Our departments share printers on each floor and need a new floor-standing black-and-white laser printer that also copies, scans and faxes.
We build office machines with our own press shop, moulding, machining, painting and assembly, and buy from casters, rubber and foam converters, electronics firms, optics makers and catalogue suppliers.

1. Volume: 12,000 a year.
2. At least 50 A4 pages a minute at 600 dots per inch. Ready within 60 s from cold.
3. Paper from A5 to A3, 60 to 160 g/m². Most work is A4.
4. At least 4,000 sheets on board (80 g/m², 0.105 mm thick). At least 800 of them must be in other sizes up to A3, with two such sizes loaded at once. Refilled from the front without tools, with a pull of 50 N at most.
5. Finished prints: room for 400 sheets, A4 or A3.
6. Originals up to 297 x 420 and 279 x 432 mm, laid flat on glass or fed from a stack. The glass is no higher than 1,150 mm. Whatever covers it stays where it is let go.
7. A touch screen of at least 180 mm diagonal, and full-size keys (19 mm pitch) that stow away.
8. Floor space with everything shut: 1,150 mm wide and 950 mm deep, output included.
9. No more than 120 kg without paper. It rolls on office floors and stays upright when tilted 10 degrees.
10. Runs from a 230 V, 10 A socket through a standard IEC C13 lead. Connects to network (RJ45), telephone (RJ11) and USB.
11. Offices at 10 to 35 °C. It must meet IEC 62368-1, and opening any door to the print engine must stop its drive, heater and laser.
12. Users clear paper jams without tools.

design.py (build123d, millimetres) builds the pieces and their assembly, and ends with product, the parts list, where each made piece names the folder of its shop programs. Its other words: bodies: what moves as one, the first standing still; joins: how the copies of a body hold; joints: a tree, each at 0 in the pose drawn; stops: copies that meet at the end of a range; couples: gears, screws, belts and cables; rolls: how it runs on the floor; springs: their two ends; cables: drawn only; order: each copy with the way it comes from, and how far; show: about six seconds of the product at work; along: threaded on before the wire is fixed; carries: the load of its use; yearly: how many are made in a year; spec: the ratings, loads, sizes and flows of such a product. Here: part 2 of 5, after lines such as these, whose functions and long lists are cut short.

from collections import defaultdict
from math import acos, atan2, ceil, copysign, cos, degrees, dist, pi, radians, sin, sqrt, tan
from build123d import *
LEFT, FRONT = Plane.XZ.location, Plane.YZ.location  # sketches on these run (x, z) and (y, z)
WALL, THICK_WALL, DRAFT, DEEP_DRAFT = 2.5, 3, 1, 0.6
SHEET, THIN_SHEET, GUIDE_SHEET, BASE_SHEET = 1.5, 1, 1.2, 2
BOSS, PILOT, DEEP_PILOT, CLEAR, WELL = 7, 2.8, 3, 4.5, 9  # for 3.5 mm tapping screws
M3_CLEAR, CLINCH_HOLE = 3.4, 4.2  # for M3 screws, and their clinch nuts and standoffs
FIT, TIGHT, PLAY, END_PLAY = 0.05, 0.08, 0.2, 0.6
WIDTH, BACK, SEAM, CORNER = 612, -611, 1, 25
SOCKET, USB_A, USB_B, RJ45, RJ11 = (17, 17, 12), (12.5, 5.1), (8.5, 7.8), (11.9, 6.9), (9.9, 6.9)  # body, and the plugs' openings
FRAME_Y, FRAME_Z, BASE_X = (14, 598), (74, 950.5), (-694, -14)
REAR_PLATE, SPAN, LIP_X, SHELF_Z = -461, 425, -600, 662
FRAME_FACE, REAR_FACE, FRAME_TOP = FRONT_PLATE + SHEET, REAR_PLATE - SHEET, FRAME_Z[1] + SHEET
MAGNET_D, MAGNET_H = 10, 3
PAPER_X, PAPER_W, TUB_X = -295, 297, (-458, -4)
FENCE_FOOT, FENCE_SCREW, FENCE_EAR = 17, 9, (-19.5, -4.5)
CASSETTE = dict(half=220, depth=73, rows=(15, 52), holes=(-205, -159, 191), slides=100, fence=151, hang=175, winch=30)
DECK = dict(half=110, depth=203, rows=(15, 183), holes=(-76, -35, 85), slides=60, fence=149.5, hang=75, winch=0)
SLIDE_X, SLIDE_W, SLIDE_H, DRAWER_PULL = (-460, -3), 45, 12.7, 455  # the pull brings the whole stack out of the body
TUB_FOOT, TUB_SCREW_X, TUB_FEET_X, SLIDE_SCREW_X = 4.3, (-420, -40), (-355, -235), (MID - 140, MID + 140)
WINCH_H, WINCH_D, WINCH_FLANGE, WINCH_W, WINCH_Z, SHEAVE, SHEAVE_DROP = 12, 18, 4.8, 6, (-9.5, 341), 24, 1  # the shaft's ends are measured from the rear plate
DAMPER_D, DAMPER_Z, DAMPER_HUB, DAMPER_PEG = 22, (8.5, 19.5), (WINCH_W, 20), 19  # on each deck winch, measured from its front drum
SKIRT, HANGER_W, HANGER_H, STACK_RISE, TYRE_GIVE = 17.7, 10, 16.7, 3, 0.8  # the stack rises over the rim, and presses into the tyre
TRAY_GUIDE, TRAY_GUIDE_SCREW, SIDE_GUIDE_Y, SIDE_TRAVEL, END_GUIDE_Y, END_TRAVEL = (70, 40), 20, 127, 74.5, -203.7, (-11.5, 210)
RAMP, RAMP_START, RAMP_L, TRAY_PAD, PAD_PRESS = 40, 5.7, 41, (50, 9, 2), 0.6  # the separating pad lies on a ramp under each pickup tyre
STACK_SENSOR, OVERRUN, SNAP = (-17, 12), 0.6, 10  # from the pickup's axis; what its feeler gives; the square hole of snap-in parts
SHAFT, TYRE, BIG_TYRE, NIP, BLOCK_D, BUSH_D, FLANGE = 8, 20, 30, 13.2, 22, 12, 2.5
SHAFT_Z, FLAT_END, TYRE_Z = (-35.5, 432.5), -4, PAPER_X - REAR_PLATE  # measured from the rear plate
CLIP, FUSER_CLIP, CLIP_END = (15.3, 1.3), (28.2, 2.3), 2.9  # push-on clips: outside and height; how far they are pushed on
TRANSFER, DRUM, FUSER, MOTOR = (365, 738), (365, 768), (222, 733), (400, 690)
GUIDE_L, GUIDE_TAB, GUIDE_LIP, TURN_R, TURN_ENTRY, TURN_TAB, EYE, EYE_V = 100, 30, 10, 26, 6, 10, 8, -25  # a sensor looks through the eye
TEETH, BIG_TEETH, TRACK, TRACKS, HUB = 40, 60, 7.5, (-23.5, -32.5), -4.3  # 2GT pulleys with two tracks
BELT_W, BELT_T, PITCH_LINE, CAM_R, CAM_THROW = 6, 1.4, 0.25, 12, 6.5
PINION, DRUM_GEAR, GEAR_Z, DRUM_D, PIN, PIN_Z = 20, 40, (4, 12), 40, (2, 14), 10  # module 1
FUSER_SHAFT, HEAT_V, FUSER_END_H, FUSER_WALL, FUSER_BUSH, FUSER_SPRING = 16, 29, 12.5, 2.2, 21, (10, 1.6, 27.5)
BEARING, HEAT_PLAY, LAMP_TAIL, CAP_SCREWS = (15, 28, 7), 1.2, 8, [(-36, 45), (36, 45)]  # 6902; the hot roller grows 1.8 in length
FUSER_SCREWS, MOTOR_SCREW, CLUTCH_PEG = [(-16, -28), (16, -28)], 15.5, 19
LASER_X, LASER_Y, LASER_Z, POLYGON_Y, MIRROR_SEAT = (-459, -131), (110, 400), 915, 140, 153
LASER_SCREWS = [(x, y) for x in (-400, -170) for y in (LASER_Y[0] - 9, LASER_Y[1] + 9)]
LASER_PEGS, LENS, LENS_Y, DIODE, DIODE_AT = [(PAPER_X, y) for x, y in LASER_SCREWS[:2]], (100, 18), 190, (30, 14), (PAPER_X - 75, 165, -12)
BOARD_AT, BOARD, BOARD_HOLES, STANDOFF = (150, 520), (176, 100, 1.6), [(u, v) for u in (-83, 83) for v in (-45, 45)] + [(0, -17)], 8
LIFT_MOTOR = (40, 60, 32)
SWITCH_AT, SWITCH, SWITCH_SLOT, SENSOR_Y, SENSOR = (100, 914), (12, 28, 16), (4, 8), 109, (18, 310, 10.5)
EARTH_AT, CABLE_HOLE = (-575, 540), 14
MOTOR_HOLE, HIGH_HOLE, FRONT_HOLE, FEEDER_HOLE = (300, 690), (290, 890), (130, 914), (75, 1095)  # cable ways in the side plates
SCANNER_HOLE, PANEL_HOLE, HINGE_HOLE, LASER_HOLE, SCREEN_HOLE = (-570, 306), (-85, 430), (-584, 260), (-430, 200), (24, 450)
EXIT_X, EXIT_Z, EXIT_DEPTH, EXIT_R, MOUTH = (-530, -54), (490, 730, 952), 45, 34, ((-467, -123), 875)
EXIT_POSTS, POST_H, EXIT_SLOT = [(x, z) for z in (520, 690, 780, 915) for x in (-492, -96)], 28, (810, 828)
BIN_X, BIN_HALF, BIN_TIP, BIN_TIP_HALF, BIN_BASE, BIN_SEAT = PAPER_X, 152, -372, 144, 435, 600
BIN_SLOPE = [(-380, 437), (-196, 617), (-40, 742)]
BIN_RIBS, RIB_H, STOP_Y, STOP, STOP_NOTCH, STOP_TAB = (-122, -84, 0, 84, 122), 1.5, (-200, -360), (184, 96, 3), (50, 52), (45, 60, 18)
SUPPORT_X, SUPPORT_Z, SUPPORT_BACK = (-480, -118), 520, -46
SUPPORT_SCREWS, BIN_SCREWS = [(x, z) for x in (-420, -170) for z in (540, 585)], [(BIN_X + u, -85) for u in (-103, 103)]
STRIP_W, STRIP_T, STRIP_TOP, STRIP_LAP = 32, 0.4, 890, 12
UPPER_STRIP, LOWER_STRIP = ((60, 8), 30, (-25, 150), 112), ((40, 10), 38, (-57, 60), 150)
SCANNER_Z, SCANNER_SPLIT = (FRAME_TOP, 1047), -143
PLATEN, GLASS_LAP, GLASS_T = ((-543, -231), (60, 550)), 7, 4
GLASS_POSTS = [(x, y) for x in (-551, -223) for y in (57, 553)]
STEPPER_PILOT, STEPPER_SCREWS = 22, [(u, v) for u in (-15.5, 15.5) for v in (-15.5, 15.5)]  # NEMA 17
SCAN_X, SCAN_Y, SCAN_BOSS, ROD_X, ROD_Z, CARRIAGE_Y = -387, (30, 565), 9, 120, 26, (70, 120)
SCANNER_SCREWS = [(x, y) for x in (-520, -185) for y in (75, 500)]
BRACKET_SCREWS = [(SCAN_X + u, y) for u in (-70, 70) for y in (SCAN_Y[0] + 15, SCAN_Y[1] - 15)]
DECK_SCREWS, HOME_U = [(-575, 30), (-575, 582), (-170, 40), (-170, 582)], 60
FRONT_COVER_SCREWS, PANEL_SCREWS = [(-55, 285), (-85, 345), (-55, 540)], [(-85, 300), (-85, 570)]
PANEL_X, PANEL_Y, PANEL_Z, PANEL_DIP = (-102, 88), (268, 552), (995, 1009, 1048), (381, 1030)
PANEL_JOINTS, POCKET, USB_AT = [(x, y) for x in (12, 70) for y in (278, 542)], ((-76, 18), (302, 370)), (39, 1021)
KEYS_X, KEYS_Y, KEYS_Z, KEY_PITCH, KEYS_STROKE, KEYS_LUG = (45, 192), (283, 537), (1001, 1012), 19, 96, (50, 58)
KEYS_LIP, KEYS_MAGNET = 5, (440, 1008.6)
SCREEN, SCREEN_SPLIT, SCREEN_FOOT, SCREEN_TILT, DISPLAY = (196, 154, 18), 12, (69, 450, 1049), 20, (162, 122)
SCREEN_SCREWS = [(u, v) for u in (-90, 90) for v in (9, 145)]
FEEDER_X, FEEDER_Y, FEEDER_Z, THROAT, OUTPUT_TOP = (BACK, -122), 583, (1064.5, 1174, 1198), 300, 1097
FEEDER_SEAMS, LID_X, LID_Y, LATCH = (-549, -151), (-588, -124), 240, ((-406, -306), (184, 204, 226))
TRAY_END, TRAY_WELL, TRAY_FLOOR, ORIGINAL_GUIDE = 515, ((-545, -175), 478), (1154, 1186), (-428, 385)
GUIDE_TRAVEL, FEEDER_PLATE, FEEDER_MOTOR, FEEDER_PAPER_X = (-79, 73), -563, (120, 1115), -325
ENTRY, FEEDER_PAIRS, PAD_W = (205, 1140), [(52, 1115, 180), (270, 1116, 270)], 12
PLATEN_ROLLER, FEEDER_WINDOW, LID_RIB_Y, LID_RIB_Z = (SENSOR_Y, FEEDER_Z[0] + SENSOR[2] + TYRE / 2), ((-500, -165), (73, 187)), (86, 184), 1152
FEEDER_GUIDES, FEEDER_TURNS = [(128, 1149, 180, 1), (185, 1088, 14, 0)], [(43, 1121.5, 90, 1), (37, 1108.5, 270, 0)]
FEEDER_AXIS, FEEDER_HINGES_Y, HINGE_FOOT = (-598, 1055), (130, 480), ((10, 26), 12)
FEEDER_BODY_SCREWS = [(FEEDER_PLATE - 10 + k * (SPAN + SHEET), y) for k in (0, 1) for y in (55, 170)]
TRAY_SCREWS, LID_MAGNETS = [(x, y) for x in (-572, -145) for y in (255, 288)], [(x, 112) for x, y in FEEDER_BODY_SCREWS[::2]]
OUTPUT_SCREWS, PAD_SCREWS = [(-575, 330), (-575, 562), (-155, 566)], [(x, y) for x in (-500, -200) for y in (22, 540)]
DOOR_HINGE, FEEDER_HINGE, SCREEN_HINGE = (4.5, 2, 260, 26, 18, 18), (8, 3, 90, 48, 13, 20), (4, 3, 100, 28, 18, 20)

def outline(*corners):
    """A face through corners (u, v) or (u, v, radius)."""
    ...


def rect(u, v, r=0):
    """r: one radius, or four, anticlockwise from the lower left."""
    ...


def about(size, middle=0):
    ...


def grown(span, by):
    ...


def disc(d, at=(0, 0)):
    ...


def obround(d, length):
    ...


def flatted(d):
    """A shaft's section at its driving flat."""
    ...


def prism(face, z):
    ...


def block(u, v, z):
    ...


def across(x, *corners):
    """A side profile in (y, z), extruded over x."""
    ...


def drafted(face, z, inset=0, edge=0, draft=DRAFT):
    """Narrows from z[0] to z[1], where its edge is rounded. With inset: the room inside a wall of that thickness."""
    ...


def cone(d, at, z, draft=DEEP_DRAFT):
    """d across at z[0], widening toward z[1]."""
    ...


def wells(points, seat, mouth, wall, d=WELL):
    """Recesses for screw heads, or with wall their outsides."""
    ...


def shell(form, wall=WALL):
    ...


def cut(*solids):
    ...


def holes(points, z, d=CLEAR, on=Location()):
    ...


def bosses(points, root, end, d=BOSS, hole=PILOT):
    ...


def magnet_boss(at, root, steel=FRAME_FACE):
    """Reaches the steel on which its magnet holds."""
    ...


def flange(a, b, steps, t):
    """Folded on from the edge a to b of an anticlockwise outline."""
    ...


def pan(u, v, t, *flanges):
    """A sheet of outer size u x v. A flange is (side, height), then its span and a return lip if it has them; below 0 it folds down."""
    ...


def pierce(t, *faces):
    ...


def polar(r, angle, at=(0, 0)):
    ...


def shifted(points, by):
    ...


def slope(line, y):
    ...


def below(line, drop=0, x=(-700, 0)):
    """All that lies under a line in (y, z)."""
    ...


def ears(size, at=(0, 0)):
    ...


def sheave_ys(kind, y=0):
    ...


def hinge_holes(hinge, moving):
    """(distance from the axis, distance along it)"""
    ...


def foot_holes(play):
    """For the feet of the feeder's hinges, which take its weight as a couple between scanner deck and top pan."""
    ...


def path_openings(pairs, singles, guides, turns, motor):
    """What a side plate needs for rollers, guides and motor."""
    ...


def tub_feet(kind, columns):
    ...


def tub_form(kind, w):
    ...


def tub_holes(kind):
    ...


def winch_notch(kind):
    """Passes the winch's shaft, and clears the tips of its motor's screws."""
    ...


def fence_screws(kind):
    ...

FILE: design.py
def tub(kind):
    floor = WALL - kind["depth"]
    shell(lambda w: tub_form(kind, w))
    cut(*(drafted(rect(about(SHEET + 0.9, PAPER_X + s * (kind["fence"] + SHEET / 2)), about(2 * kind["half"] + 2)), (0, FENCE_EAR[0] - 0.5), draft=DEEP_DRAFT) for s in (-1, 1)))
    holes(fence_screws(kind), (floor - WALL, floor), M3_CLEAR)
    holes(tub_feet(kind, TUB_SCREW_X), (floor - WALL - TUB_FOOT, floor), 4)
    cut(*tub_holes(kind), winch_notch(kind))

# The foot of each guide's face, the way it faces, and its travel that way
TRAY_GUIDES = [((PAPER_X - PAPER_W / 2 - 0.5, SIDE_GUIDE_Y), 0, (0, SIDE_TRAVEL)), ((PAPER_X + PAPER_W / 2 + 0.5, SIDE_GUIDE_Y), 180, (0, SIDE_TRAVEL)),
               ((PAPER_X, END_GUIDE_Y), 90, END_TRAVEL)]


def make_cassette_tub():
    floor = WALL - CASSETTE["depth"]
    with BuildPart() as p:
        tub(CASSETTE)
        for at, facing, (start, end) in TRAY_GUIDES:
            on = Pos(*at) * Rot(0, 0, facing)
            cut(on * block(grown((TRAY_GUIDE_SCREW + start, TRAY_GUIDE_SCREW + end), 1.5), about(M3_CLEAR), (floor - WALL, floor)))
            add([on * block((start + 4, end + TRAY_GUIDE[1] - 4), about(1.5, v), (floor, floor + 2)) for v in about(TRAY_GUIDE[0] + 2)])  # keep it square
    return p.part


def make_deck_tub():
    with BuildPart() as p:
        tub(DECK)
    return p.part


def make_tray_guide():
    """Slides to the paper's size, and stays by the felt washer under its screw."""
    with BuildPart() as p:
        pan((-GUIDE_SHEET, TRAY_GUIDE[1]), about(TRAY_GUIDE[0]), GUIDE_SHEET, ("W", CASSETTE["depth"]))
        holes([(TRAY_GUIDE_SCREW, 0)], (0, GUIDE_SHEET), CLINCH_HOLE)
    return p.part


def lift_stroke(kind):
    return kind["depth"] - WALL - SKIRT + STACK_RISE + TYRE_GIVE


def fence(kind):
    """Carries the winch and two sheaves. The lift plate's hangers run in its slots, and its ears lie in notches of the tub."""
    half, top, slot_top = kind["half"] - 7, kind["depth"] - WALL, SKIRT - HANGER_H + GUIDE_SHEET + lift_stroke(kind) + OVERRUN
    pan(about(2 * half), (0, top), SHEET, ("S", FENCE_FOOT, about(110)))
    add([block(about(2 * kind["half"] - 1), [top + v for v in FENCE_EAR], (0, SHEET)), *(block(sorted((s * 58, s * half)), (0, top), (0, SHEET)) for s in (-1, 1))])
    add([prism(rect(about(16, y), (top - 8, top + 6), 3), (0, SHEET)) for y in sheave_ys(kind)])
    pierce(SHEET, *(rect(about(HANGER_W + 0.6, s * kind["hang"]), (0, slot_top)) for s in (-1, 1)))
    holes({(s * kind["winch"], WINCH_H) for s in (-1, 1)}, (0, SHEET), BUSH_D)
    holes([(y, top - SHEAVE_DROP) for y in sheave_ys(kind)], (0, SHEET), CLINCH_HOLE)
    holes([(0, SHEET + FENCE_SCREW)], (-2, 0), CLINCH_HOLE, LEFT)


def make_cassette_fence():
    with BuildPart() as p:
        fence(CASSETTE)
    return p.part


def make_deck_fence():
    with BuildPart() as p:
        fence(DECK)
        holes([(-DAMPER_PEG, WINCH_H)], (0, SHEET), 4)
    return p.part


def wire_x(kind):
    return kind["fence"] + SHEET + 2.5


def lift_half(kind):
    return kind["fence"] - 0.4 - 3 * GUIDE_SHEET


def lift_plate(kind, *back_spans):
    """Hangs level on four wires. It lies on the floor until the drawer is shut, and sinks as the winch leaves its motor."""
    t, x = GUIDE_SHEET, lift_half(kind)
    pan(about(2 * x), about(2 * kind["half"] - 12), t, ("N", -SKIRT), *(("S", -SKIRT, span) for span in back_spans))
    for s, y in ((s, v * kind["hang"]) for s in (-1, 1) for v in (-1, 1)):
        leg, foot = (t, (-90, t), HANGER_H - 5 * t), (t, (90, t), wire_x(kind) + 2.8 - x - 4 * t)
        for w, steps in ((HANGER_W + 8, leg), (HANGER_W, leg + foot)):  # the leg runs on the fence, and the foot in its slot
            flange((s * x, y - s * w / 2), (s * x, y + s * w / 2), steps, t)
        holes([(s * wire_x(kind), y)], (t - HANGER_H, 2 * t - HANGER_H), 2)


def make_cassette_lift():
    x, gap = lift_half(CASSETTE), TRAY_GUIDE[0] / 2 + 4
    with BuildPart() as p:
        lift_plate(CASSETTE, (-x, -gap), (gap, x))
        pierce(GUIDE_SHEET, rect(about(2 * gap), (-CASSETTE["half"], END_GUIDE_Y + END_TRAVEL[1] + 2), 2),
               *(rect(about(2 * SIDE_TRAVEL + 3, s * PAPER_W / 2), about(2 * gap - 4, SIDE_GUIDE_Y), 2) for s in (-1, 1)))  # the guides stand in these
    return p.part


def make_deck_lift():
    with BuildPart() as p:
        lift_plate(DECK, None)
    return p.part


def make_winch_shaft():
    return shaft(SHAFT, WINCH_Z, WINCH_Z[1])


def make_winch_drum():
    """Turns in its fence, and winds two wires whose ends are knotted behind its flange."""
    with BuildPart() as p:
        add([prism(disc(BUSH_D - PLAY), (-3, 0)), cone(WINCH_D, (0, 0), (0, WINCH_FLANGE)), prism(disc(WINCH_D + 4), (WINCH_FLANGE, WINCH_W))])
        cut(prism(disc(WINCH_D - 3.4) - disc(BUSH_D - PLAY), (2, WINCH_W)), prism(flatted(SHAFT + 0.15), (-3, WINCH_W)))
        cut(*(block(about(1.2), sorted((s * (WINCH_D / 2 + PLAY), s * WINCH_D)), (WINCH_FLANGE, WINCH_W)) for s in (-1, 1)))
    return p.part


def make_tray_pad():  # holds the second sheet back
    with BuildPart() as p:
        add(block(about(TRAY_PAD[0]), (0, TRAY_PAD[1]), (0, TRAY_PAD[2])))
    return p.part


def tube(outer, bore, z):
    with BuildPart() as p:
        with BuildSketch(Plane.XY.offset(z[0])):
            Circle(outer / 2)
            if bore:
                Circle(bore / 2, mode=Mode.SUBTRACT)
        extrude(amount=z[1] - z[0])
    return p.part

def spring(outer, wire, length):
    return tube(outer, outer - 2 * wire, (0, length))


# ---------------------------------------------------------------- rollers and drive
# Every journal is greased at assembly: PFPE grease for 250 C in the fuser bushes, plastic-safe synthetic grease in the acetal ones

FUSER_FACE = SHEET + FUSER_END_H + 1.5  # from a plate's inner face to the fuser bush's outer face
FUSER_SHAFT_Z = (SHAFT_Z[0], SPAN + FUSER_FACE + END_PLAY + CLIP_END)


def shaft(d, z, flat_end):
    with BuildPart() as p:
        add(prism(disc(d), z))
        cut(block((d / 2 - 1, d), about(d), (z[0], flat_end)))
    return p.part


def make_roller_shaft():
    return shaft(SHAFT, SHAFT_Z, FLAT_END)


def make_transfer_shaft():
    with BuildPart() as p:
        add(make_roller_shaft())
        holes([(0, PIN_Z)], about(SHAFT), PIN[0] + 0.1, FRONT)
    return p.part


def make_fuser_shaft():
    return shaft(FUSER_SHAFT, FUSER_SHAFT_Z, -FUSER_FACE)


def make_pinch_rod():
    return tube(SHAFT, 0, (0, SPAN))


TYRE_L, SLEEVE_L, SQUEEZE, STRETCH = 100, 300, 0.4, 0.6  # a sleeve's bore is so much under its shaft
TYRE_SHIFT = 10  # toward mid-span, so that a bowed pair of shafts presses on the sheet's middle


def make_tyre():
    return tube(TYRE, SHAFT - STRETCH, about(TYRE_L))


def make_transfer_sleeve():
    return tube(TYRE + 2 * SQUEEZE, SHAFT - STRETCH, about(SLEEVE_L))


def make_pressure_sleeve():
    """Its springs' 170 N squeeze it 1.2 to 1.7 mm, to a nip 5.7 mm wide in the middle and 7.3 at the sheet's edge."""
    # Closed-cell silicone sponge, E 0.3 MPa, under a PFA skin
    return tube(BIG_TYRE, FUSER_SHAFT - 2 * STRETCH, grown((0, SPAN), -12))


STUB_ROOT = FUSER_END_H - FUSER_WALL - 1  # the shoulder that the heat roller's bearing meets
HEAT_Z, LAMP_ENDS, LAMP_LIT = grown((0, SPAN), SHEET + STUB_ROOT - HEAT_PLAY), (-20, SPAN + 27.2), about(310, TYRE_Z)


def make_heat_roller():
    return tube(BIG_TYRE, BEARING[1], HEAT_Z)


def make_pickup_tyre():
    """Its cells let it give under the rising stack, which it presses with about 3 N."""
    with BuildPart() as p:
        with BuildSketch():
            Circle(BIG_TYRE / 2)
            Circle((SHAFT - STRETCH) / 2, mode=Mode.SUBTRACT)
            with PolarLocations(9.7, 8):
                Circle(3, mode=Mode.SUBTRACT)
        extrude(amount=TRAY_PAD[0] / 2, both=True)
    return p.part


def make_twin_bearing():
    """Holds a roller and its pinch rod so close that both spring apart, and press with about 8 N."""
    with BuildPart() as p:
        add(prism(obround(BLOCK_D + 6, NIP), (0, FLANGE)))
        add(prism(obround(BLOCK_D - PLAY, NIP) - obround(BLOCK_D - 3, NIP), (-SHEET, 0)))
        add([block((0, NIP), about(2), (-3, 0)), *(cone(SHAFT + 4, (u, 0), (-7, 0)) for u in (0, NIP))])
        holes([(0, 0)], (-7, FLANGE), SHAFT + PLAY)
        holes([(NIP, 0)], (-7, END_PLAY - SHEET), SHAFT + PLAY)
    return p.part


def make_large_bush():
    """Fills a hole that a tyre has passed through."""
    with BuildPart() as p:
        add([prism(disc(BLOCK_D + 6), (0, FLANGE)), prism(disc(BLOCK_D - PLAY) - disc(BLOCK_D - 3), (-SHEET, 0)), cone(SHAFT + 4, (0, 0), (-5, 0))])
        holes([(0, 0)], (-5, FLANGE), SHAFT + PLAY)
    return p.part


def make_bush():
    with BuildPart() as p:
        add(prism(disc(BUSH_D + 5), (0, FLANGE)))
        add(prism(disc(BUSH_D - PLAY), (-3, 0)))
        holes([(0, 0)], (-3, FLANGE), SHAFT + PLAY)
    return p.part


def tip_radius(teeth):
    return teeth / pi - PITCH_LINE  # 2GT: 2 mm pitch


def pulley_rims(teeth):
    r = tip_radius(teeth)
    with BuildSketch(mode=Mode.PRIVATE) as toothed:
        Circle(r)
        with PolarLocations(r - 0.15, teeth):
            Circle(0.6, mode=Mode.SUBTRACT)
    add([prism(toothed.face(), (z, z + TRACK)) for z in TRACKS])
    add(prism(disc(2 * r + 4), (TRACKS[1] + TRACK, TRACKS[0])))


def pulley(teeth, bore, hub_end):
    ring = disc(2 * tip_radius(teeth) - 5.5) - disc(bore + 5)
    with BuildPart() as p:
        pulley_rims(teeth)
        cut(*(prism(ring, (z, z + TRACK)) for z in TRACKS))
        add(cone(bore + 5, (0, 0), (TRACKS[0] + TRACK, hub_end), -DRAFT))
        cut(prism(flatted(bore - TIGHT), (TRACKS[1], hub_end)), cone(bore + PLAY, (0, 0), (TRACKS[1] + 2 * TRACK - 0.5, hub_end)))
    return p.part


def make_pulley():
    return pulley(TEETH, SHAFT, HUB)


def make_fuser_pulley():
    return pulley(BIG_TEETH, FUSER_SHAFT, -FUSER_FACE - PLAY)


def make_belt_cam():
    """Turned about its standoff until the belt is taut, and clamped by a screw."""
    top, seat, middle = -TRACKS[1] - SHEET, STANDOFF - SHEET + 0.5, (-CAM_THROW, 0)
    with BuildPart() as p:
        add(cone(2 * CAM_R - 0.2, middle, (top, 0), 0.5))
        cut(cone(2 * CAM_R - 4, middle, (top, 2), -0.5))
        add(cone(8, (0, 0), (seat + 1.5, 0)))
        holes([(0, 0)], (0, seat), CLINCH_HOLE + PLAY)
        holes([(0, 0)], (seat, seat + 1.5), M3_CLEAR)
    return p.part


def gear_outline(teeth, phase=0):
    """Involute teeth of module 1 and 20 degrees, with 0.15 of backlash."""
    base, root, tip = teeth / 2 * cos(radians(20)), teeth / 2 - 1.25, teeth / 2 + 1
    roll = lambda r: tan(acos(base / r)) - acos(base / r)
    half = lambda r: (pi / 2 - 0.08) / teeth + roll(teeth / 2) - roll(max(r, base))
    start, edges = max(base, root + 0.2), []
    for a in ((k + phase) * 2 * pi / teeth for k in range(teeth)):
        up, down = ([polar(r, a + s * half(r)) for r in (root, start, (start + tip) / 2, tip)] for s in (-1, 1))
        edges += [Edge.make_line(*up[:2]), Edge.make_three_point_arc(*up[1:]), Edge.make_line(up[3], down[3]), Edge.make_three_point_arc(*down[:0:-1]),
                  Edge.make_line(down[1], down[0]), Edge.make_line(down[0], polar(root, a + 2 * pi / teeth - half(root)))]
    return Face(Wire(edges))


def make_transfer_gear():
    """Lies between the shaft's bush and its cross pin, which drives it."""
    with BuildPart() as p:
        add([prism(gear_outline(PINION), GEAR_Z), prism(disc(11.4), (GEAR_Z[0] - 2, GEAR_Z[0]))])
        cut(prism(disc(PIN[1] + 0.4) - disc(11.4), (GEAR_Z[0] + 2.5, GEAR_Z[1])), block(about(12), about(PIN[0] + 0.1), (PIN_Z - PIN[0] / 2, GEAR_Z[1])))
        cut(prism(disc(SHAFT - TIGHT), (0, GEAR_Z[1])), cone(SHAFT - TIGHT, (0, 0), (GEAR_Z[1] - 0.8, GEAR_Z[1]), 25))
    return p.part


DOG_R, DOG_D = 12.3, 4.5


def make_drum_gear():
    """Stays in mesh on the drum's bush. The drum's sprung dog drops into one of its holes within a third of a turn."""
    with BuildPart() as p:
        add(prism(gear_outline(DRUM_GEAR, 0.5), GEAR_Z))
        cut(prism(disc(DRUM_GEAR - 7), (GEAR_Z[0] + WALL, GEAR_Z[1])))
        add(prism(disc(BUSH_D + 4), (PLAY, GEAR_Z[1] - 2)))
        holes([(0, 0)], (0, GEAR_Z[1]), BUSH_D + 0.15)
        holes([polar(DOG_R, k * 2 * pi / 3) for k in range(3)], GEAR_Z, DOG_D + 0.3)
    return p.part


def make_fuser_end():
    """Its stub carries the heat roller's bearing and the lamp. It guides the sprung bush of the pressure roller."""
    outer, wall = FUSER_END_H, FUSER_WALL
    way, seat, floor = FUSER_BUSH / 2 + PLAY, FUSER_SPRING[0] / 2 + 0.4, -FUSER_BUSH / 2 - FUSER_SPRING[2] - FIT
    channel = outline((-seat, floor), (seat, floor), (seat, -way - 2), (way, -way - 2), (way, way + 2), (-way, way + 2), (-way, -way - 2), (-seat, -way - 2))
    with BuildPart() as p:
        add(prism(rect(about(44), (floor - 5, HEAT_V + 21), 8), (outer - wall, outer)))
        add(drafted(channel, (outer - wall, wall), -wall, draft=DEEP_DRAFT) & drafted(rect(about(44), (floor - 5, way)), (outer - wall, 0)))
        add([cone(BEARING[0] - 0.1, (0, HEAT_V), (STUB_ROOT, 0), -DEEP_DRAFT), prism(disc(BEARING[0] + 3, (0, HEAT_V)), (STUB_ROOT, outer - wall))])
        cut(drafted(channel, (0, outer - wall), draft=DEEP_DRAFT), block(about(2 * way - PLAY), about(2 * way + 3), (outer - wall, outer)))
        cut(*(cone(LAMP_TAIL + 2 * PLAY, (0, HEAT_V), (outer - wall, z)) for z in (0, outer)))
        bosses(FUSER_SCREWS, outer - wall, 0)
    return p.part


def make_fuser_bush():
    with BuildPart() as p:
        add(prism(rect(about(FUSER_BUSH + 6), about(FUSER_BUSH + 6), 3), (FUSER_END_H, FUSER_END_H + 1.5)))
        add(drafted(rect(about(FUSER_BUSH), about(FUSER_BUSH), 6), (FUSER_END_H, 0), draft=DEEP_DRAFT))
        holes([(0, 0)], (0, FUSER_END_H + 1.5), FUSER_SHAFT + PLAY)
    return p.part


def fuser_cap_form(w):
    return drafted(rect(about(56), (-48, 76), 10), (0, 28), w, edge=3)


def make_fuser_cap():
    """Keeps the lamp in, and fingers off its live end, its lead and the hot parts behind the door."""
    with BuildPart() as p:
        add(prism(rect(about(86), about(14, CAP_SCREWS[0][1]), 4), (0, 2)))
        shell(fuser_cap_form, 2)
        holes(CAP_SCREWS, (0, 2))
    return p.part


def make_fuser_spring():
    return spring(*FUSER_SPRING)


LASER_FLOOR = LASER_Z + WALL
POLYGON_SCREWS = ears((40, 50), (POLYGON_Y, PAPER_X))


def laser_base_form(w):
    return drafted(rect(LASER_X, LASER_Y, 6), (FRAME_Z[1], LASER_Z), w)


def make_laser_base():
    top, y = FRAME_Z[1], DRUM[0]
    with BuildPart() as p:
        add(prism(rect(LASER_X, grown(LASER_Y, 18), 6), (top - WALL, top)))
        shell(laser_base_form)
        bosses(LASER_SCREWS, top, top - 10)
        bosses([(x, y) for y, x in POLYGON_SCREWS], LASER_FLOOR, LASER_FLOOR + 9)
        for x in (about(WALL, PAPER_X + s * MIRROR_SEAT) for s in (-1, 1)):  # seats of the fold mirror, each with a lip
            wedge = across(x, (y - 12, LASER_FLOOR), (y - 11, LASER_FLOOR + 26), (y + 5, LASER_FLOOR + 10), (y + 7.5, LASER_FLOOR + 12.5), (y + 15, LASER_FLOOR))
            add(wedge & drafted(rect(x, about(40, y)), (LASER_FLOOR, top), draft=DEEP_DRAFT))
        for on, size in ((Pos(PAPER_X, LENS_Y + LENS[1] / 2), LENS), (Pos(*DIODE_AT[:2]) * Rot(0, 0, DIODE_AT[2]), DIODE)):  # nests
            add(on * prism(rect(*(about(v + 3.2) for v in size), 1) - rect(*(about(v + 0.1) for v in size)), (LASER_FLOOR, LASER_FLOOR + 3)))
        add([drafted(rect(grown(LASER_X, -2), about(1.8, v)), (LASER_FLOOR, LASER_FLOOR + 8)) for v in (250, 320)])
        add([prism(disc(4, at), (top, FRAME_TOP)) for at in LASER_PEGS])  # square it to the frame
        cut(block(about(PAPER_W + 3, PAPER_X), about(8, y), (LASER_Z, LASER_FLOOR)))
        holes([LASER_HOLE], (LASER_Z, LASER_FLOOR), CABLE_HOLE)
    return p.part


# ---------------------------------------------------------------- exit housing and bin

def exit_form(z, w):
    bar = drafted(rect(EXIT_X, z), (0, EXIT_DEPTH), w)
    return bar.fillet(EXIT_R - w, bar.edges().group_by(Axis.Z)[-1].filter_by(Axis.Y))


def exit_top_form(w):
    return exit_form((EXIT_Z[1] + SEAM / 2, EXIT_Z[2]), w)


def exit_vents():
    fields = [(-455, 13), (-365, 8), (-305, 8), (-235, 22)]  # first slot, count
    return [block(about(3, x + 6 * k), (EXIT_Z[2] - 6, EXIT_Z[2] + 2), (12, 34)) for x, count in fields for k in range(count)]


def make_exit_top():
    with BuildPart() as p:
        shell(exit_top_form)
        cut(drafted(rect(MOUTH[0], (EXIT_Z[1] - 20, MOUTH[1]), 6), (0, EXIT_DEPTH + 1)))
        bosses(EXIT_POSTS[4:], EXIT_DEPTH - WALL, POST_H)
        cut(*exit_vents())
    return p.part


SUPPORT_SEAT = EXIT_DEPTH - 8


def exit_bottom_form(w):
    return exit_form((EXIT_Z[0], EXIT_Z[1] - SEAM / 2), w).cut(*wells(SUPPORT_SCREWS, SUPPORT_SEAT, EXIT_DEPTH, w))


def make_exit_bottom():
    with BuildPart() as p:
        shell(exit_bottom_form)
        bosses(EXIT_POSTS[:4], EXIT_DEPTH - WALL, POST_H)
        holes(SUPPORT_SCREWS, (POST_H, EXIT_DEPTH))
    return p.part


def support_form(w):
    rise = lambda plan, top: drafted(plan, (SUPPORT_Z, top), w, draft=DEEP_DRAFT)
    x0, x1 = SUPPORT_X
    middle = rise(rect((x0 + 12, x1 - 12), (-180, SUPPORT_BACK)), BIN_SEAT)
    front = rise(rect((BIN_X + BIN_HALF + 1, x1), (-203, SUPPORT_BACK), (0, 20, 0, 0)), 740) & below([(-210, 645), (-40, 738)], 1.15 * w)
    rear = rise(rect((x0, BIN_X - BIN_HALF - 1), (-250, SUPPORT_BACK), (20, 0, 0, 0)), 820) & below([(-260, 585), (-228, 628), (-40, 812)], 1.5 * w)
    wing = drafted(rect((x1 - 7, x1 - 2.6), (-143, SUPPORT_BACK - 3)), (675, 840), draft=0.5) & below([(-150, 762), (-132, 790), (-40, 839)])
    return middle.fuse(front, rear, *[wing] * (not w)).clean()


def support_pins():
    return [LEFT * prism(disc(PILOT, at), (SUPPORT_SEAT - 1, 6 - SUPPORT_BACK)) for at in SUPPORT_SCREWS]


def make_bin_support():
    with BuildPart() as p:
        add([LEFT * cone(BOSS, at, (SUPPORT_SEAT, 2 - SUPPORT_BACK)) for at in SUPPORT_SCREWS])
        shell(support_form, THICK_WALL)
        bosses(BIN_SCREWS, BIN_SEAT - THICK_WALL, BIN_SEAT - 10)
        holes(BIN_SCREWS, (BIN_SEAT - THICK_WALL, BIN_SEAT), PILOT - 0.15)
        cut(*support_pins())
    return p.part


def stop_foot(y):
    return round(slope(BIN_SLOPE, y + STOP[2]) + RIB_H + 0.5)


def bin_form(w):
    side = [(BIN_TIP_HALF, BIN_TIP, 30), (BIN_HALF, STOP_Y[0], 0), (BIN_HALF, SUPPORT_BACK - 3, 0)]
    plan = outline(*((BIN_X + s * u, y, r) for s in (1, -1) for u, y, r in side[::s]))
    sockets = [drafted(rect(about(STOP_TAB[1] + 1.4, BIN_X + s * STOP_TAB[0]), about(STOP[2] + 1.2, y + STOP[2] / 2)),
                       (stop_foot(y) + 5, stop_foot(y) - STOP_TAB[2]), -w) for y in STOP_Y for s in (-1, 1)]
    tray = drafted(plan, (BIN_BASE, 760), w, draft=DEEP_DRAFT) & below(BIN_SLOPE, 1.35 * w)
    return tray.cut(*sockets, *wells(BIN_SCREWS, BIN_SEAT + THICK_WALL, 730, w))


def make_bin():
    crest = [(y, slope(BIN_SLOPE, y)) for y in (BIN_TIP + 22, BIN_SLOPE[1][0], -62)]
    with BuildPart() as p:
        shell(bin_form, THICK_WALL)
        add([across(about(2, BIN_X + u), *((y, z + RIB_H) for y, z in crest), *((y, z - 1) for y, z in crest[::-1])) for u in BIN_RIBS])
        cut(below([(-340, BIN_BASE), (-245, SUPPORT_Z + 5), (-186, SUPPORT_Z + 5), (-184, BIN_SEAT), (-66, BIN_SEAT), (-54, 740), (-40, 740)]))
        holes(BIN_SCREWS, (BIN_SEAT, BIN_SEAT + WALL))
        holes(BIN_SCREWS, (BIN_SEAT + WALL, BIN_SEAT + THICK_WALL), WELL)
    return p.part


def make_paper_stop():
    """Stands in two sockets of the bin; the upper one is lifted out for A3."""
    # Upright, not leaning, so that the sockets draw from the bin's mould
    (w, h, t), (gap, deep) = STOP, STOP_NOTCH
    half = [(w / 2, 0), (w / 2 - 3, h, 12), (gap / 2 + 3, h, 10), (gap / 2, h - deep, 8)]
    with BuildPart() as p:
        add(prism(outline(*half, *((-c[0], *c[1:]) for c in half[::-1])), (0, t)))
        add([block(about(STOP_TAB[1], s * STOP_TAB[0]), (-STOP_TAB[2], 0), (0, t)) for s in (-1, 1)])
        add([block(about(1.5, u + s * 4), (0, top), (t, t + 2.5)) for u, top in ((-76, h - 4), (0, h - deep - 2), (76, h - 4)) for s in (-1, 1)])
    return p.part


def hold_down(flat, steps):
    with BuildPart() as p:
        add(block((-flat, 0), about(STRIP_W), (0, STRIP_T)))
        flange((0, -STRIP_W / 2), (0, STRIP_W / 2), steps, STRIP_T)
    return p.part


def make_upper_strip():
    return hold_down(22, UPPER_STRIP)


def make_lower_strip():
    return hold_down(STRIP_LAP, LOWER_STRIP)


def make_exit_flap():
    with BuildPart() as p:
        add(prism(rect(about(42), (-21, 14), (8, 8, 1, 1)), (0, STRIP_T)))
    return p.part


# ---------------------------------------------------------------- scanner and control shelf

SCANNER_PLAN = ((BACK, SCANNER_SPLIT - SEAM / 2), (0, WIDTH), (20, 0, 0, 20))
DECK_Z, SCANNER_FLOOR, SCANNER_SPRUE = SCANNER_Z[1] - SHEET, SCANNER_Z[0] + WALL, (sum(SCANNER_PLAN[0]) / 2, WIDTH / 2)
GLASS_Z = DECK_Z - 1 - GLASS_T  # on its posts, and taped to the deck
FEEDER_HINGE_SCREWS = [[(FEEDER_AXIS[0] + u, y + v) for y in FEEDER_HINGES_Y for u, v in hinge_holes(FEEDER_HINGE, moving)] for moving in (0, 1)]


def scanner_tub_form(w):
    posts = wells(DECK_SCREWS, DECK_Z - WALL, SCANNER_Z[0], w) + wells(GLASS_POSTS, GLASS_Z - WALL, SCANNER_Z[0], w)
    return drafted(rect(*SCANNER_PLAN), (DECK_Z, SCANNER_Z[0]), w, draft=DEEP_DRAFT).cut(*posts)


def make_scanner_tub():
    floor = (SCANNER_Z[0], SCANNER_FLOOR)
    brace = drafted(rect((6.5, 62), about(WALL)), (SCANNER_FLOOR, SCANNER_FLOOR + 60), draft=DEEP_DRAFT)
    inside = drafted(rect(*SCANNER_PLAN), (DECK_Z, SCANNER_Z[0]), 1, draft=DEEP_DRAFT)
    with BuildPart() as p:
        shell(scanner_tub_form)
        bosses(SCANNER_SCREWS + BRACKET_SCREWS, SCANNER_FLOOR, SCANNER_FLOOR + SCAN_BOSS)
        add([Pos(x, y) * Rot(0, 0, a) * brace & inside for x, y in DECK_SCREWS
             for a in (copysign(90, y - WIDTH / 2), 180 * (x < SCAN_X))])  # take the hinges' push to the walls
        holes(SCANNER_SCREWS, floor, PILOT - 0.2)
        holes(DECK_SCREWS, (DECK_Z - WALL, DECK_Z), 4)
        cut(*(prism(face, floor) for face in foot_holes(1)))
        holes(LASER_SCREWS, floor, WELL)
        holes([SCANNER_HOLE], floor, 20)
    return p.part


def make_scanner_deck():
    with BuildPart() as p:
        add(prism(rect(*SCANNER_PLAN) - rect(*PLATEN, 3), (0, SHEET)))
        holes(DECK_SCREWS, (0, SHEET), CLINCH_HOLE)
        holes(FEEDER_HINGE_SCREWS[0], (0, SHEET), M3_CLEAR)
        pierce(SHEET, *foot_holes(2 * PLAY))
        holes([HINGE_HOLE], (0, SHEET), CABLE_HOLE)
    return p.part


def make_glass_tape():
    with BuildPart() as p:
        add(prism(rect(*(grown(s, GLASS_LAP) for s in PLATEN), 1) - rect(*PLATEN, 3), (0, 1)))
    return p.part

def make_scan_bracket():
    with BuildPart() as p:
        pan(about(2 * ROD_X + 40), (0, 26), SHEET, ("S", 52))
        holes([(u, 15) for u in (-70, 70)], (0, SHEET))
        holes([(-ROD_X, ROD_Z), (ROD_X, ROD_Z)], (-SHEET, 0), SHAFT + PLAY, LEFT)
        holes([(0, ROD_Z)], (-SHEET, 0), STEPPER_PILOT + 0.1, LEFT)  # for the stepper, or the bush at the screw's far end
        holes([(HOME_U, ROD_Z)], (-SHEET, 0), EYE, LEFT)
        holes(shifted(STEPPER_SCREWS, (0, ROD_Z)), (-SHEET, 0), M3_CLEAR, LEFT)
    return p.part


def make_scan_rod():
    return tube(SHAFT, 0, (3.5, WIDTH - 3.5))


def scanner_front_form(w):
    cover = drafted(rect((SCANNER_SPLIT + SEAM / 2, 0), (0, WIDTH), (0, CORNER, CORNER, 0)), SCANNER_Z, w, edge=1, draft=DEEP_DRAFT)
    bay = drafted(rect((PANEL_X[0] - 1.5, 20), (PANEL_Y[0] - 1.5, WIDTH + 20)), (SCANNER_Z[1] + 1, PANEL_Z[0]), -w, draft=DEEP_DRAFT)
    return cover.cut(bay, *wells(FRONT_COVER_SCREWS, SCANNER_FLOOR, SCANNER_Z[1], w))


def make_scanner_front():
    with BuildPart() as p:
        shell(scanner_front_form)
        holes(FRONT_COVER_SCREWS, (SCANNER_Z[0], SCANNER_FLOOR))
        bosses(PANEL_SCREWS, PANEL_Z[0] - WALL, PANEL_Z[0] - 10)
        holes(PANEL_SCREWS, (PANEL_Z[0] - WALL, PANEL_Z[0]), PILOT - 0.15)
        holes([PANEL_HOLE], (PANEL_Z[0] - WALL, PANEL_Z[0]), CABLE_HOLE)
    return p.part


def panel_plan():
    (x0, x1), (y0, y1) = PANEL_X, PANEL_Y
    return outline((x0, y0), (x1, y0, 12), (x1, y1, 6), (0, y1), (0, WIDTH, CORNER), (x0, WIDTH))


def panel_tray_form(w):
    return drafted(panel_plan(), (PANEL_Z[1], PANEL_Z[0]), w)


def keyboard_slot(z):
    return drafted(rect((PANEL_X[1] - 6, PANEL_X[1] + 4), grown(KEYS_Y, 0.6)), z)


PILLAR_TOP, KEYS_SHUT = PANEL_DIP[1] - 6, KEYS_X[0] - KEYS_STROKE - 0.3


def make_panel_tray():
    floor = PANEL_Z[0] + WALL
    run = (KEYS_X[0] - KEYS_STROKE, PANEL_X[1] - 8)
    with BuildPart() as p:
        shell(panel_tray_form)
        cut(keyboard_slot((PANEL_Z[1], KEYS_Z[0] - 0.3)))
        add([drafted(rect(run, about(2, y)), (floor, KEYS_Z[0])) for y in grown(KEYS_Y, -12)])  # runners
        add([drafted(rect(x, about(2.2, y)), (floor, top), draft=DEEP_DRAFT) for y in grown(KEYS_Y, 1.4)
             for x, top in ((run, PANEL_Z[1] - 1), ((PANEL_X[0] + 10, 22), PILLAR_TOP))])  # side guides, tall where they carry the overhang
        add([block(x, about(40, sum(KEYS_Y) / 2), (floor, floor + 3)) for x in ((KEYS_LUG[1], KEYS_LUG[1] + 2), about(2, KEYS_LUG[0] - KEYS_STROKE - 1))])  # stops
        add(drafted(rect(about(2.2, KEYS_SHUT - MAGNET_H - 1.1), about(14, KEYS_MAGNET[0])), (floor, KEYS_MAGNET[1] + 6)))  # for the magnet that keeps it shut
        bosses(PANEL_JOINTS, floor, PILLAR_TOP, BOSS + 1, CLEAR + 0.3)
        holes(PANEL_JOINTS, (PANEL_Z[0], floor), CLEAR - 0.4)
        holes(PANEL_SCREWS, (PANEL_Z[0], floor))
        holes([PANEL_HOLE], (PANEL_Z[0], floor), CABLE_HOLE)
    return p.part


def panel_top_form(w):
    dip = drafted(rect((PANEL_X[0] - 9, 2), (PANEL_DIP[0], WIDTH + 9)), (PANEL_Z[2] + 1, PANEL_DIP[1]), -w)
    return drafted(panel_plan(), PANEL_Z[1:], w).cut(dip, drafted(rect(*POCKET, 3), (PANEL_Z[2] + 1, PANEL_Z[2] - 4), -w))


SCREEN_AT = Pos(*SCREEN_FOOT) * Rot(0, -SCREEN_TILT, 0) * FRONT
SCREEN_AXIS_V = (PANEL_Z[2] + SCREEN_HINGE[0] * (1 + sin(radians(SCREEN_TILT))) - SCREEN_FOOT[2]) / cos(radians(SCREEN_TILT))
SCREEN_AXIS = (SCREEN_AT * Pos(0, SCREEN_AXIS_V, -SCREEN_HINGE[0])).position
SCREEN_FOOT_SCREWS = [(SCREEN_AXIS.X - u, SCREEN_AXIS.Y + v) for u, v in hinge_holes(SCREEN_HINGE, 0)]
SCREEN_HINGE_SCREWS = [(v, SCREEN_AXIS_V + u) for u, v in hinge_holes(SCREEN_HINGE, 1)]


def usb_opening():
    return LEFT * block(about(SOCKET[0], USB_AT[0]), about(SOCKET[1], USB_AT[1]), (-PANEL_Y[0] - 6, 2 - PANEL_Y[0]))


def make_panel_top():
    ceiling = PANEL_Z[2] - WALL
    with BuildPart() as p:
        shell(panel_top_form)
        cut(keyboard_slot((PANEL_Z[1], KEYS_Z[1] + 0.5)), usb_opening())
        bosses(PANEL_JOINTS, ceiling, PILLAR_TOP)
        add([drafted(rect((24, 60), about(2.2, y)), (ceiling, KEYS_Z[1] + 0.3), draft=DEEP_DRAFT) for y in grown(KEYS_Y, -1.3)])  # keep the keyboard down
        holes(SCREEN_FOOT_SCREWS, (ceiling, PANEL_Z[2]), M3_CLEAR)
        holes([SCREEN_HOLE], (ceiling, PANEL_Z[2]), 10)
    return p.part


def pocket_lid_form(w):
    return drafted(rect((POCKET[0][0] + 1, POCKET[0][1] - 6), (POCKET[1][0] + 6, POCKET[1][1] - 1), 3), (PANEL_Z[2] - 4, PANEL_Z[2] + 3), w, edge=1)


def make_pocket_lid():
    with BuildPart() as p:
        shell(pocket_lid_form, 2)
    return p.part


def keyboard_tray_form(w):
    return drafted(rect(KEYS_X, KEYS_Y, 4), KEYS_Z[::-1], w)


def make_keyboard_tray():
    with BuildPart() as p:
        shell(keyboard_tray_form)
        add([block(KEYS_LUG, about(2, sum(KEYS_Y) / 2 + v), (KEYS_Z[0] - 3, KEYS_Z[0])) for v in (-15, 0, 15)])  # run between the stops
        add(drafted(rect(about(WALL, KEYS_X[1] - 1.5), grown(KEYS_Y, -4)), (KEYS_Z[0], KEYS_Z[0] - KEYS_LIP)))  # the fingers' lip
    return p.part


def screen_form(z, w):
    return drafted(rect(about(SCREEN[0]), (0, SCREEN[1]), 6), (SCREEN_SPLIT, z), w, edge=1.5)


def make_screen_back():
    with BuildPart() as p:
        shell(lambda w: screen_form(0, w))
        holes(SCREEN_SCREWS, (0, WALL))
        bosses(SCREEN_HINGE_SCREWS, WALL, 9)
        holes(SCREEN_HINGE_SCREWS, (0, WALL), PILOT - 0.15)
        holes([(0, 45)], (0, WALL), 10)
    return p.part


DISPLAY_V = 78


def bezel_form(w):
    home_key = prism(disc(9, (-DISPLAY[0] / 2 - 8, DISPLAY_V)), about(1, SCREEN[2]))
    return screen_form(SCREEN[2], w) - home_key


def make_screen_bezel():
    with BuildPart() as p:
        shell(bezel_form)
        cut(block(about(DISPLAY[0]), about(DISPLAY[1], DISPLAY_V), (SCREEN[2] - WALL, SCREEN[2])))
        bosses(SCREEN_SCREWS, SCREEN[2] - WALL, WALL)
    return p.part


# ---------------------------------------------------------------- document feeder

FEEDER_SIDE_Z = (FEEDER_Z[0], FEEDER_Z[1] - WALL)
SENSOR_SCREWS = [(FEEDER_PAPER_X + u, SENSOR_Y) for u in (-100, 100)]


def make_feeder_plate():
    with BuildPart() as p:
        add(prism(rect((FEEDER_AXIS[0] - 4, FEEDER_X[1] - 6), (6, FEEDER_Y - 6), 20), (0, SHEET)))
        holes(FEEDER_HINGE_SCREWS[1], (0, SHEET), PILOT)
        holes(OUTPUT_SCREWS + PAD_SCREWS + SENSOR_SCREWS, (0, SHEET))
        holes([HINGE_HOLE], (0, SHEET), CABLE_HOLE)
    return p.part


def make_hinge_beam():  # spreads the right hinge's torque over the plate
    with BuildPart() as p:
        pan((FEEDER_AXIS[0], -200), about(FEEDER_HINGE[2], FEEDER_HINGES_Y[1]), SHEET, ("S", 26), ("N", 26))
        holes(FEEDER_HINGE_SCREWS[1][2:], (0, SHEET), 5)
    return p.part


def make_feeder_side():
    with BuildPart() as p:
        pan((11, THROAT - 8), FEEDER_SIDE_Z, SHEET, ("S", -11), ("N", -18, (40, 185)))
        pierce(SHEET, *path_openings(FEEDER_PAIRS, [PLATEN_ROLLER], FEEDER_GUIDES, FEEDER_TURNS, [FEEDER_MOTOR]), disc(CABLE_HOLE, FEEDER_HOLE))
        pierce(SHEET, disc(BUSH_D, ENTRY), disc(4, (ENTRY[0] - CLUTCH_PEG, ENTRY[1])), rect(about(SHAFT + 1, ENTRY[0]), (ENTRY[1], FEEDER_Z[1])))
        holes(cam_pivots(FEEDER_PLATE), (0, SHEET), CLINCH_HOLE)
        holes([(y, SHEET - 10) for x, y in FEEDER_BODY_SCREWS[:2]], (-FEEDER_SIDE_Z[1], 2 - FEEDER_SIDE_Z[1]), PILOT, LEFT)
    return p.part


def make_separation_pad():  # presses on the entry roller, which takes the lowest original, and holds the others back
    top = FEEDER_SIDE_Z[1] - ENTRY[1]
    with BuildPart() as p:
        add(prism(outline((-12, top), (-12, TYRE / 2 - 3), (1, TYRE / 2 - 3), (9, TYRE), (9, top)), (0, PAD_W)))
    return p.part


def platen_cover_form(w):
    return drafted(rect((-548, -134), (13, 556), 8), (FEEDER_Z[0] - SHEET, SCANNER_Z[1]), w)


def make_platen_cover():
    with BuildPart() as p:
        shell(platen_cover_form)
        bosses(PAD_SCREWS, SCANNER_Z[1] + WALL, FEEDER_Z[0] - SHEET)
        holes(DECK_SCREWS[2:3], (SCANNER_Z[1], SCANNER_Z[1] + WALL), 10)
    return p.part


PAD_T = 2.5


def make_platen_pad():  # presses the original onto the glass
    with BuildPart() as p:
        add(prism(rect(*(grown(s, -3) for s in PLATEN), 3), (0, PAD_T)))
    return p.part


def feeder_body_form(w):
    body = drafted(rect(FEEDER_X, (0, THROAT), (20, CORNER, 0, 0)), FEEDER_Z[:2], w)
    seams = [Pos(x, 0, FEEDER_Z[0]) * Rot(-DRAFT, 0, 0) * prism(outline((-1, -0.2), (1, -0.2), (0, 0.7)), (-1, 120)) for x in FEEDER_SEAMS]
    return body if w else body.cut(*seams)


def make_feeder_body():
    top = FEEDER_SIDE_Z[1], FEEDER_Z[1]
    with BuildPart() as p:
        shell(feeder_body_form)
        cut(drafted(rect(grown(TRAY_WELL[0], 9), (LID_Y - 25, THROAT + 20)), (FEEDER_Z[0], FEEDER_Z[1] + 1)))  # originals go in and come out here
        cut(prism(rect(*FEEDER_WINDOW, 6), top))
        holes(FEEDER_BODY_SCREWS + TRAY_SCREWS, top)
        holes(LID_MAGNETS, top, MAGNET_D + 5)
    return p.part


def output_tray_form(w):
    return drafted(rect(FEEDER_X, (THROAT, FEEDER_Y), (0, 0, 20, 20)), (FEEDER_Z[0], OUTPUT_TOP), w, edge=2)


def make_output_tray():
    with BuildPart() as p:
        shell(output_tray_form)
        bosses(OUTPUT_SCREWS, OUTPUT_TOP - WALL, FEEDER_Z[0])
    return p.part


def lid_form(w):
    x, (y0, y1, y2) = LATCH
    lid = drafted(rect(LID_X, (2, LID_Y - SEAM / 2), (23, 23, 0, 0)), FEEDER_Z[1:], w, edge=2)
    seam = prism(rect(x, (y0, y2 - 5), 4) - rect(grown(x, -1.5), (y0 + 1.5, y2), 3), (FEEDER_Z[2] - 0.8, FEEDER_Z[2] + 1))
    return lid.cut(drafted(rect(x, (y1, y2), 4), (FEEDER_Z[2] + 1, FEEDER_Z[2] - 14), -w), *[seam] * (not w))


def make_feeder_lid():
    with BuildPart() as p:
        shell(lid_form)
        add([drafted(rect(about(2.4, FEEDER_PAPER_X + u), LID_RIB_Y), (FEEDER_Z[2] - WALL, LID_RIB_Z), draft=DEEP_DRAFT)
             - across(FEEDER_X, (150, LID_RIB_Z), (190, LID_RIB_Z), (190, LID_RIB_Z + 10)) for u in range(-135, 136, 45)])  # the ceiling of that run
        for at in LID_MAGNETS:
            magnet_boss(at, FEEDER_Z[2] - WALL, FEEDER_SIDE_Z[1])
    return p.part


TRAY_SLOPE = [(LID_Y - 10, TRAY_FLOOR[0]), (TRAY_WELL[1] + 10, TRAY_FLOOR[1])]
TRAY_BASE = TRAY_FLOOR[0] - 2
GUIDE_AT = Pos(*ORIGINAL_GUIDE, slope(TRAY_SLOPE, ORIGINAL_GUIDE[1])) * Rot(degrees(atan2(TRAY_FLOOR[1] - TRAY_FLOOR[0], TRAY_SLOPE[1][0] - TRAY_SLOPE[0][0])), 0, 0)
GUIDE_PEGS, FELT = [(20, -30), (20, 45)], 1


def input_tray_form(w):
    tray = drafted(rect(LID_X, (LID_Y + SEAM / 2, TRAY_END), (0, 0, 23, 23)), (TRAY_BASE, FEEDER_Z[2]), w, edge=2)
    well = drafted(rect(TRAY_WELL[0], (LID_Y - 9, TRAY_WELL[1]), (0, 0, 10, 10)), (FEEDER_Z[2] + 1, TRAY_BASE), -w) - below(TRAY_SLOPE, w)
    rim = below([(LID_Y - 5, FEEDER_Z[1]), (THROAT, FEEDER_Z[1]), (TRAY_END + 5, TRAY_FLOOR[1])])
    return (tray + rim if w else tray) - well


def make_input_tray():
    with BuildPart() as p:
        shell(input_tray_form)
        bosses(TRAY_SCREWS, FEEDER_Z[2] - WALL, FEEDER_Z[1])
        for at in ((GUIDE_AT * Pos(*peg)).position for peg in GUIDE_PEGS):
            cut(block(grown([at.X + u for u in GUIDE_TRAVEL], 1.75), about(4.4, at.Y + 0.15), (at.Z - 4, at.Z + 1)))  # the guide's screws run in these
    return p.part


def make_original_guide():
    """Slides from 148 to 300 off the tray's wall, and stays by its felt washers, each squeezed by a third."""
    with BuildPart() as p:
        add(prism(rect(about(64), about(170), 8), (0, 2)))
        add(drafted(rect((30, 32), (-77, 60)), (2, 9)))
        bosses(GUIDE_PEGS, 0, 12)
    return p.part


def make_controller_board():
    with BuildPart() as p:
        add(block(about(BOARD[0]), about(BOARD[1]), (0, BOARD[2])))
        holes(BOARD_HOLES, (0, BOARD[2]), 3.2)
    return p.part


# ---------------------------------------------------------------- bought parts

def turned(*corners):
    """Revolved from corners (radius, z)."""
    with BuildPart() as p:
        add(Solid.revolve(LEFT * outline(*corners), 360, Axis.Z))
    return p.part


def make_screw(length=9.5):  # ST 3.5
    return turned((0, -length), (0.35, -length), (1.75, 2.8 - length), (1.75, 0), (3.3, 0), (3.3, 1.6), (2.25, 2.9), (0, 2.9))


def make_machine_screw():  # ISO 7045 M3 x 6
    return turned((0, -6), (1.5, -6), (1.5, 0), (2.8, 0), (2.8, 1.1), (1.6, 2.4), (0, 2.4))


def make_thumbscrew():
    return turned((0, -8), (2, -8), (2, 0), (4, 0), (4, 3), (6, 3), (6, 8), (0, 8))


def clinch_nut(d, shank, body, h):
    return turned((d / 2, -0.9), (shank / 2, -0.9), (shank / 2, 0), (body / 2, 0), (body / 2, h), (d / 2, h))


def push_on_clip(d, outside, h):
    """Its dished teeth bite on a plain shaft."""
    r = d / 2 - 0.02
    return turned((r, h - 0.3), (r + h, 0), (outside / 2, 0), (outside / 2, 0.3), (r + h, 0.3), (r, h))


def make_standoff():
    return tube(CLINCH_HOLE, 3, (0, STANDOFF))


def make_cable_bushing():
    r, barb = CABLE_HOLE / 2 - FIT, -SHEET - FIT
    return turned((5.8, -3.5), (r - 0.2, -3.5), (r + 0.45, barb), (r, barb), (r, 0), (8.5, 0), (8.5, 1.2), (5.8, 1.2))


def make_drum_bush():
    end = GEAR_Z[1]
    return turned((4.05, -SHEET - 1), (BUSH_D / 2 + 0.02, -SHEET - 1), (BUSH_D / 2 + 0.02, end - 1.8), (8, end - 1.8), (8, end), (4.05, end))


def make_slide():
    """The fixed member. The middle member and the balls lie inside the unit"""
    with BuildPart() as p:
        add(block(SLIDE_X, about(SLIDE_W), (0, SLIDE_H - 1.5)))
        cut(block(SLIDE_X, about(SLIDE_W - 6), (SHEET, 9)), block(SLIDE_X, about(SLIDE_W - 12), (9, SLIDE_H)))
        add([block(SLIDE_X, about(3, s * (SLIDE_W / 2 - 4.5)), (SHEET, 5.9)) for s in (-1, 1)])
        holes([(x, 0) for x in SLIDE_SCREW_X], (0, SHEET))
    return p.part


def make_slide_runner():
    with BuildPart() as p:
        add([block(SLIDE_X, about(SLIDE_W - 6.1), (5.9, 8.9)), block(SLIDE_X, about(SLIDE_W - 13), (8.9, SLIDE_H))])
        holes([(x, 0) for x in TUB_SCREW_X], (5.9, SLIDE_H), 3)
    return p.part


def make_sheave():
    r, stud = SHEAVE / 2, CLINCH_HOLE / 2
    return turned((0, -SHEET), (stud, -SHEET), (stud, 0), (4, 0), (4, 0.5), (r, 0.5), (r, 1.2), (r - 1, 2.5), (r, 3.8), (r, 4.5), (0, 4.5))


def make_lift_motor():
    with BuildPart() as p:
        add(unit(LIFT_MOTOR))
        holes([(0, 0)], (0, 20), 18.1)
    return p.part


def make_lift_coupling():
    with BuildPart() as p:
        add(prism(disc(18), (-SHEET - 19.9, -SHEET - PLAY)))
        cut(prism(flatted(SHAFT + 0.15), (WINCH_Z[0] - 2, 0)), cone(SHAFT + 0.15, (0, 0), (-SHEET - 2, 0), 30))
    return p.part


def make_damper():
    """Lets a deck's stack down slowly. Its peg stands in the fence."""
    with BuildPart() as p:
        add([prism(disc(DAMPER_D), DAMPER_Z), block((0, DAMPER_PEG + 3), about(6), about(3, DAMPER_Z[0] + 1.5)),
             prism(disc(3.9, (DAMPER_PEG, 0)), (-SHEET - 1, DAMPER_Z[0]))])
        holes([(0, 0)], DAMPER_Z, 14.1)
    return p.part
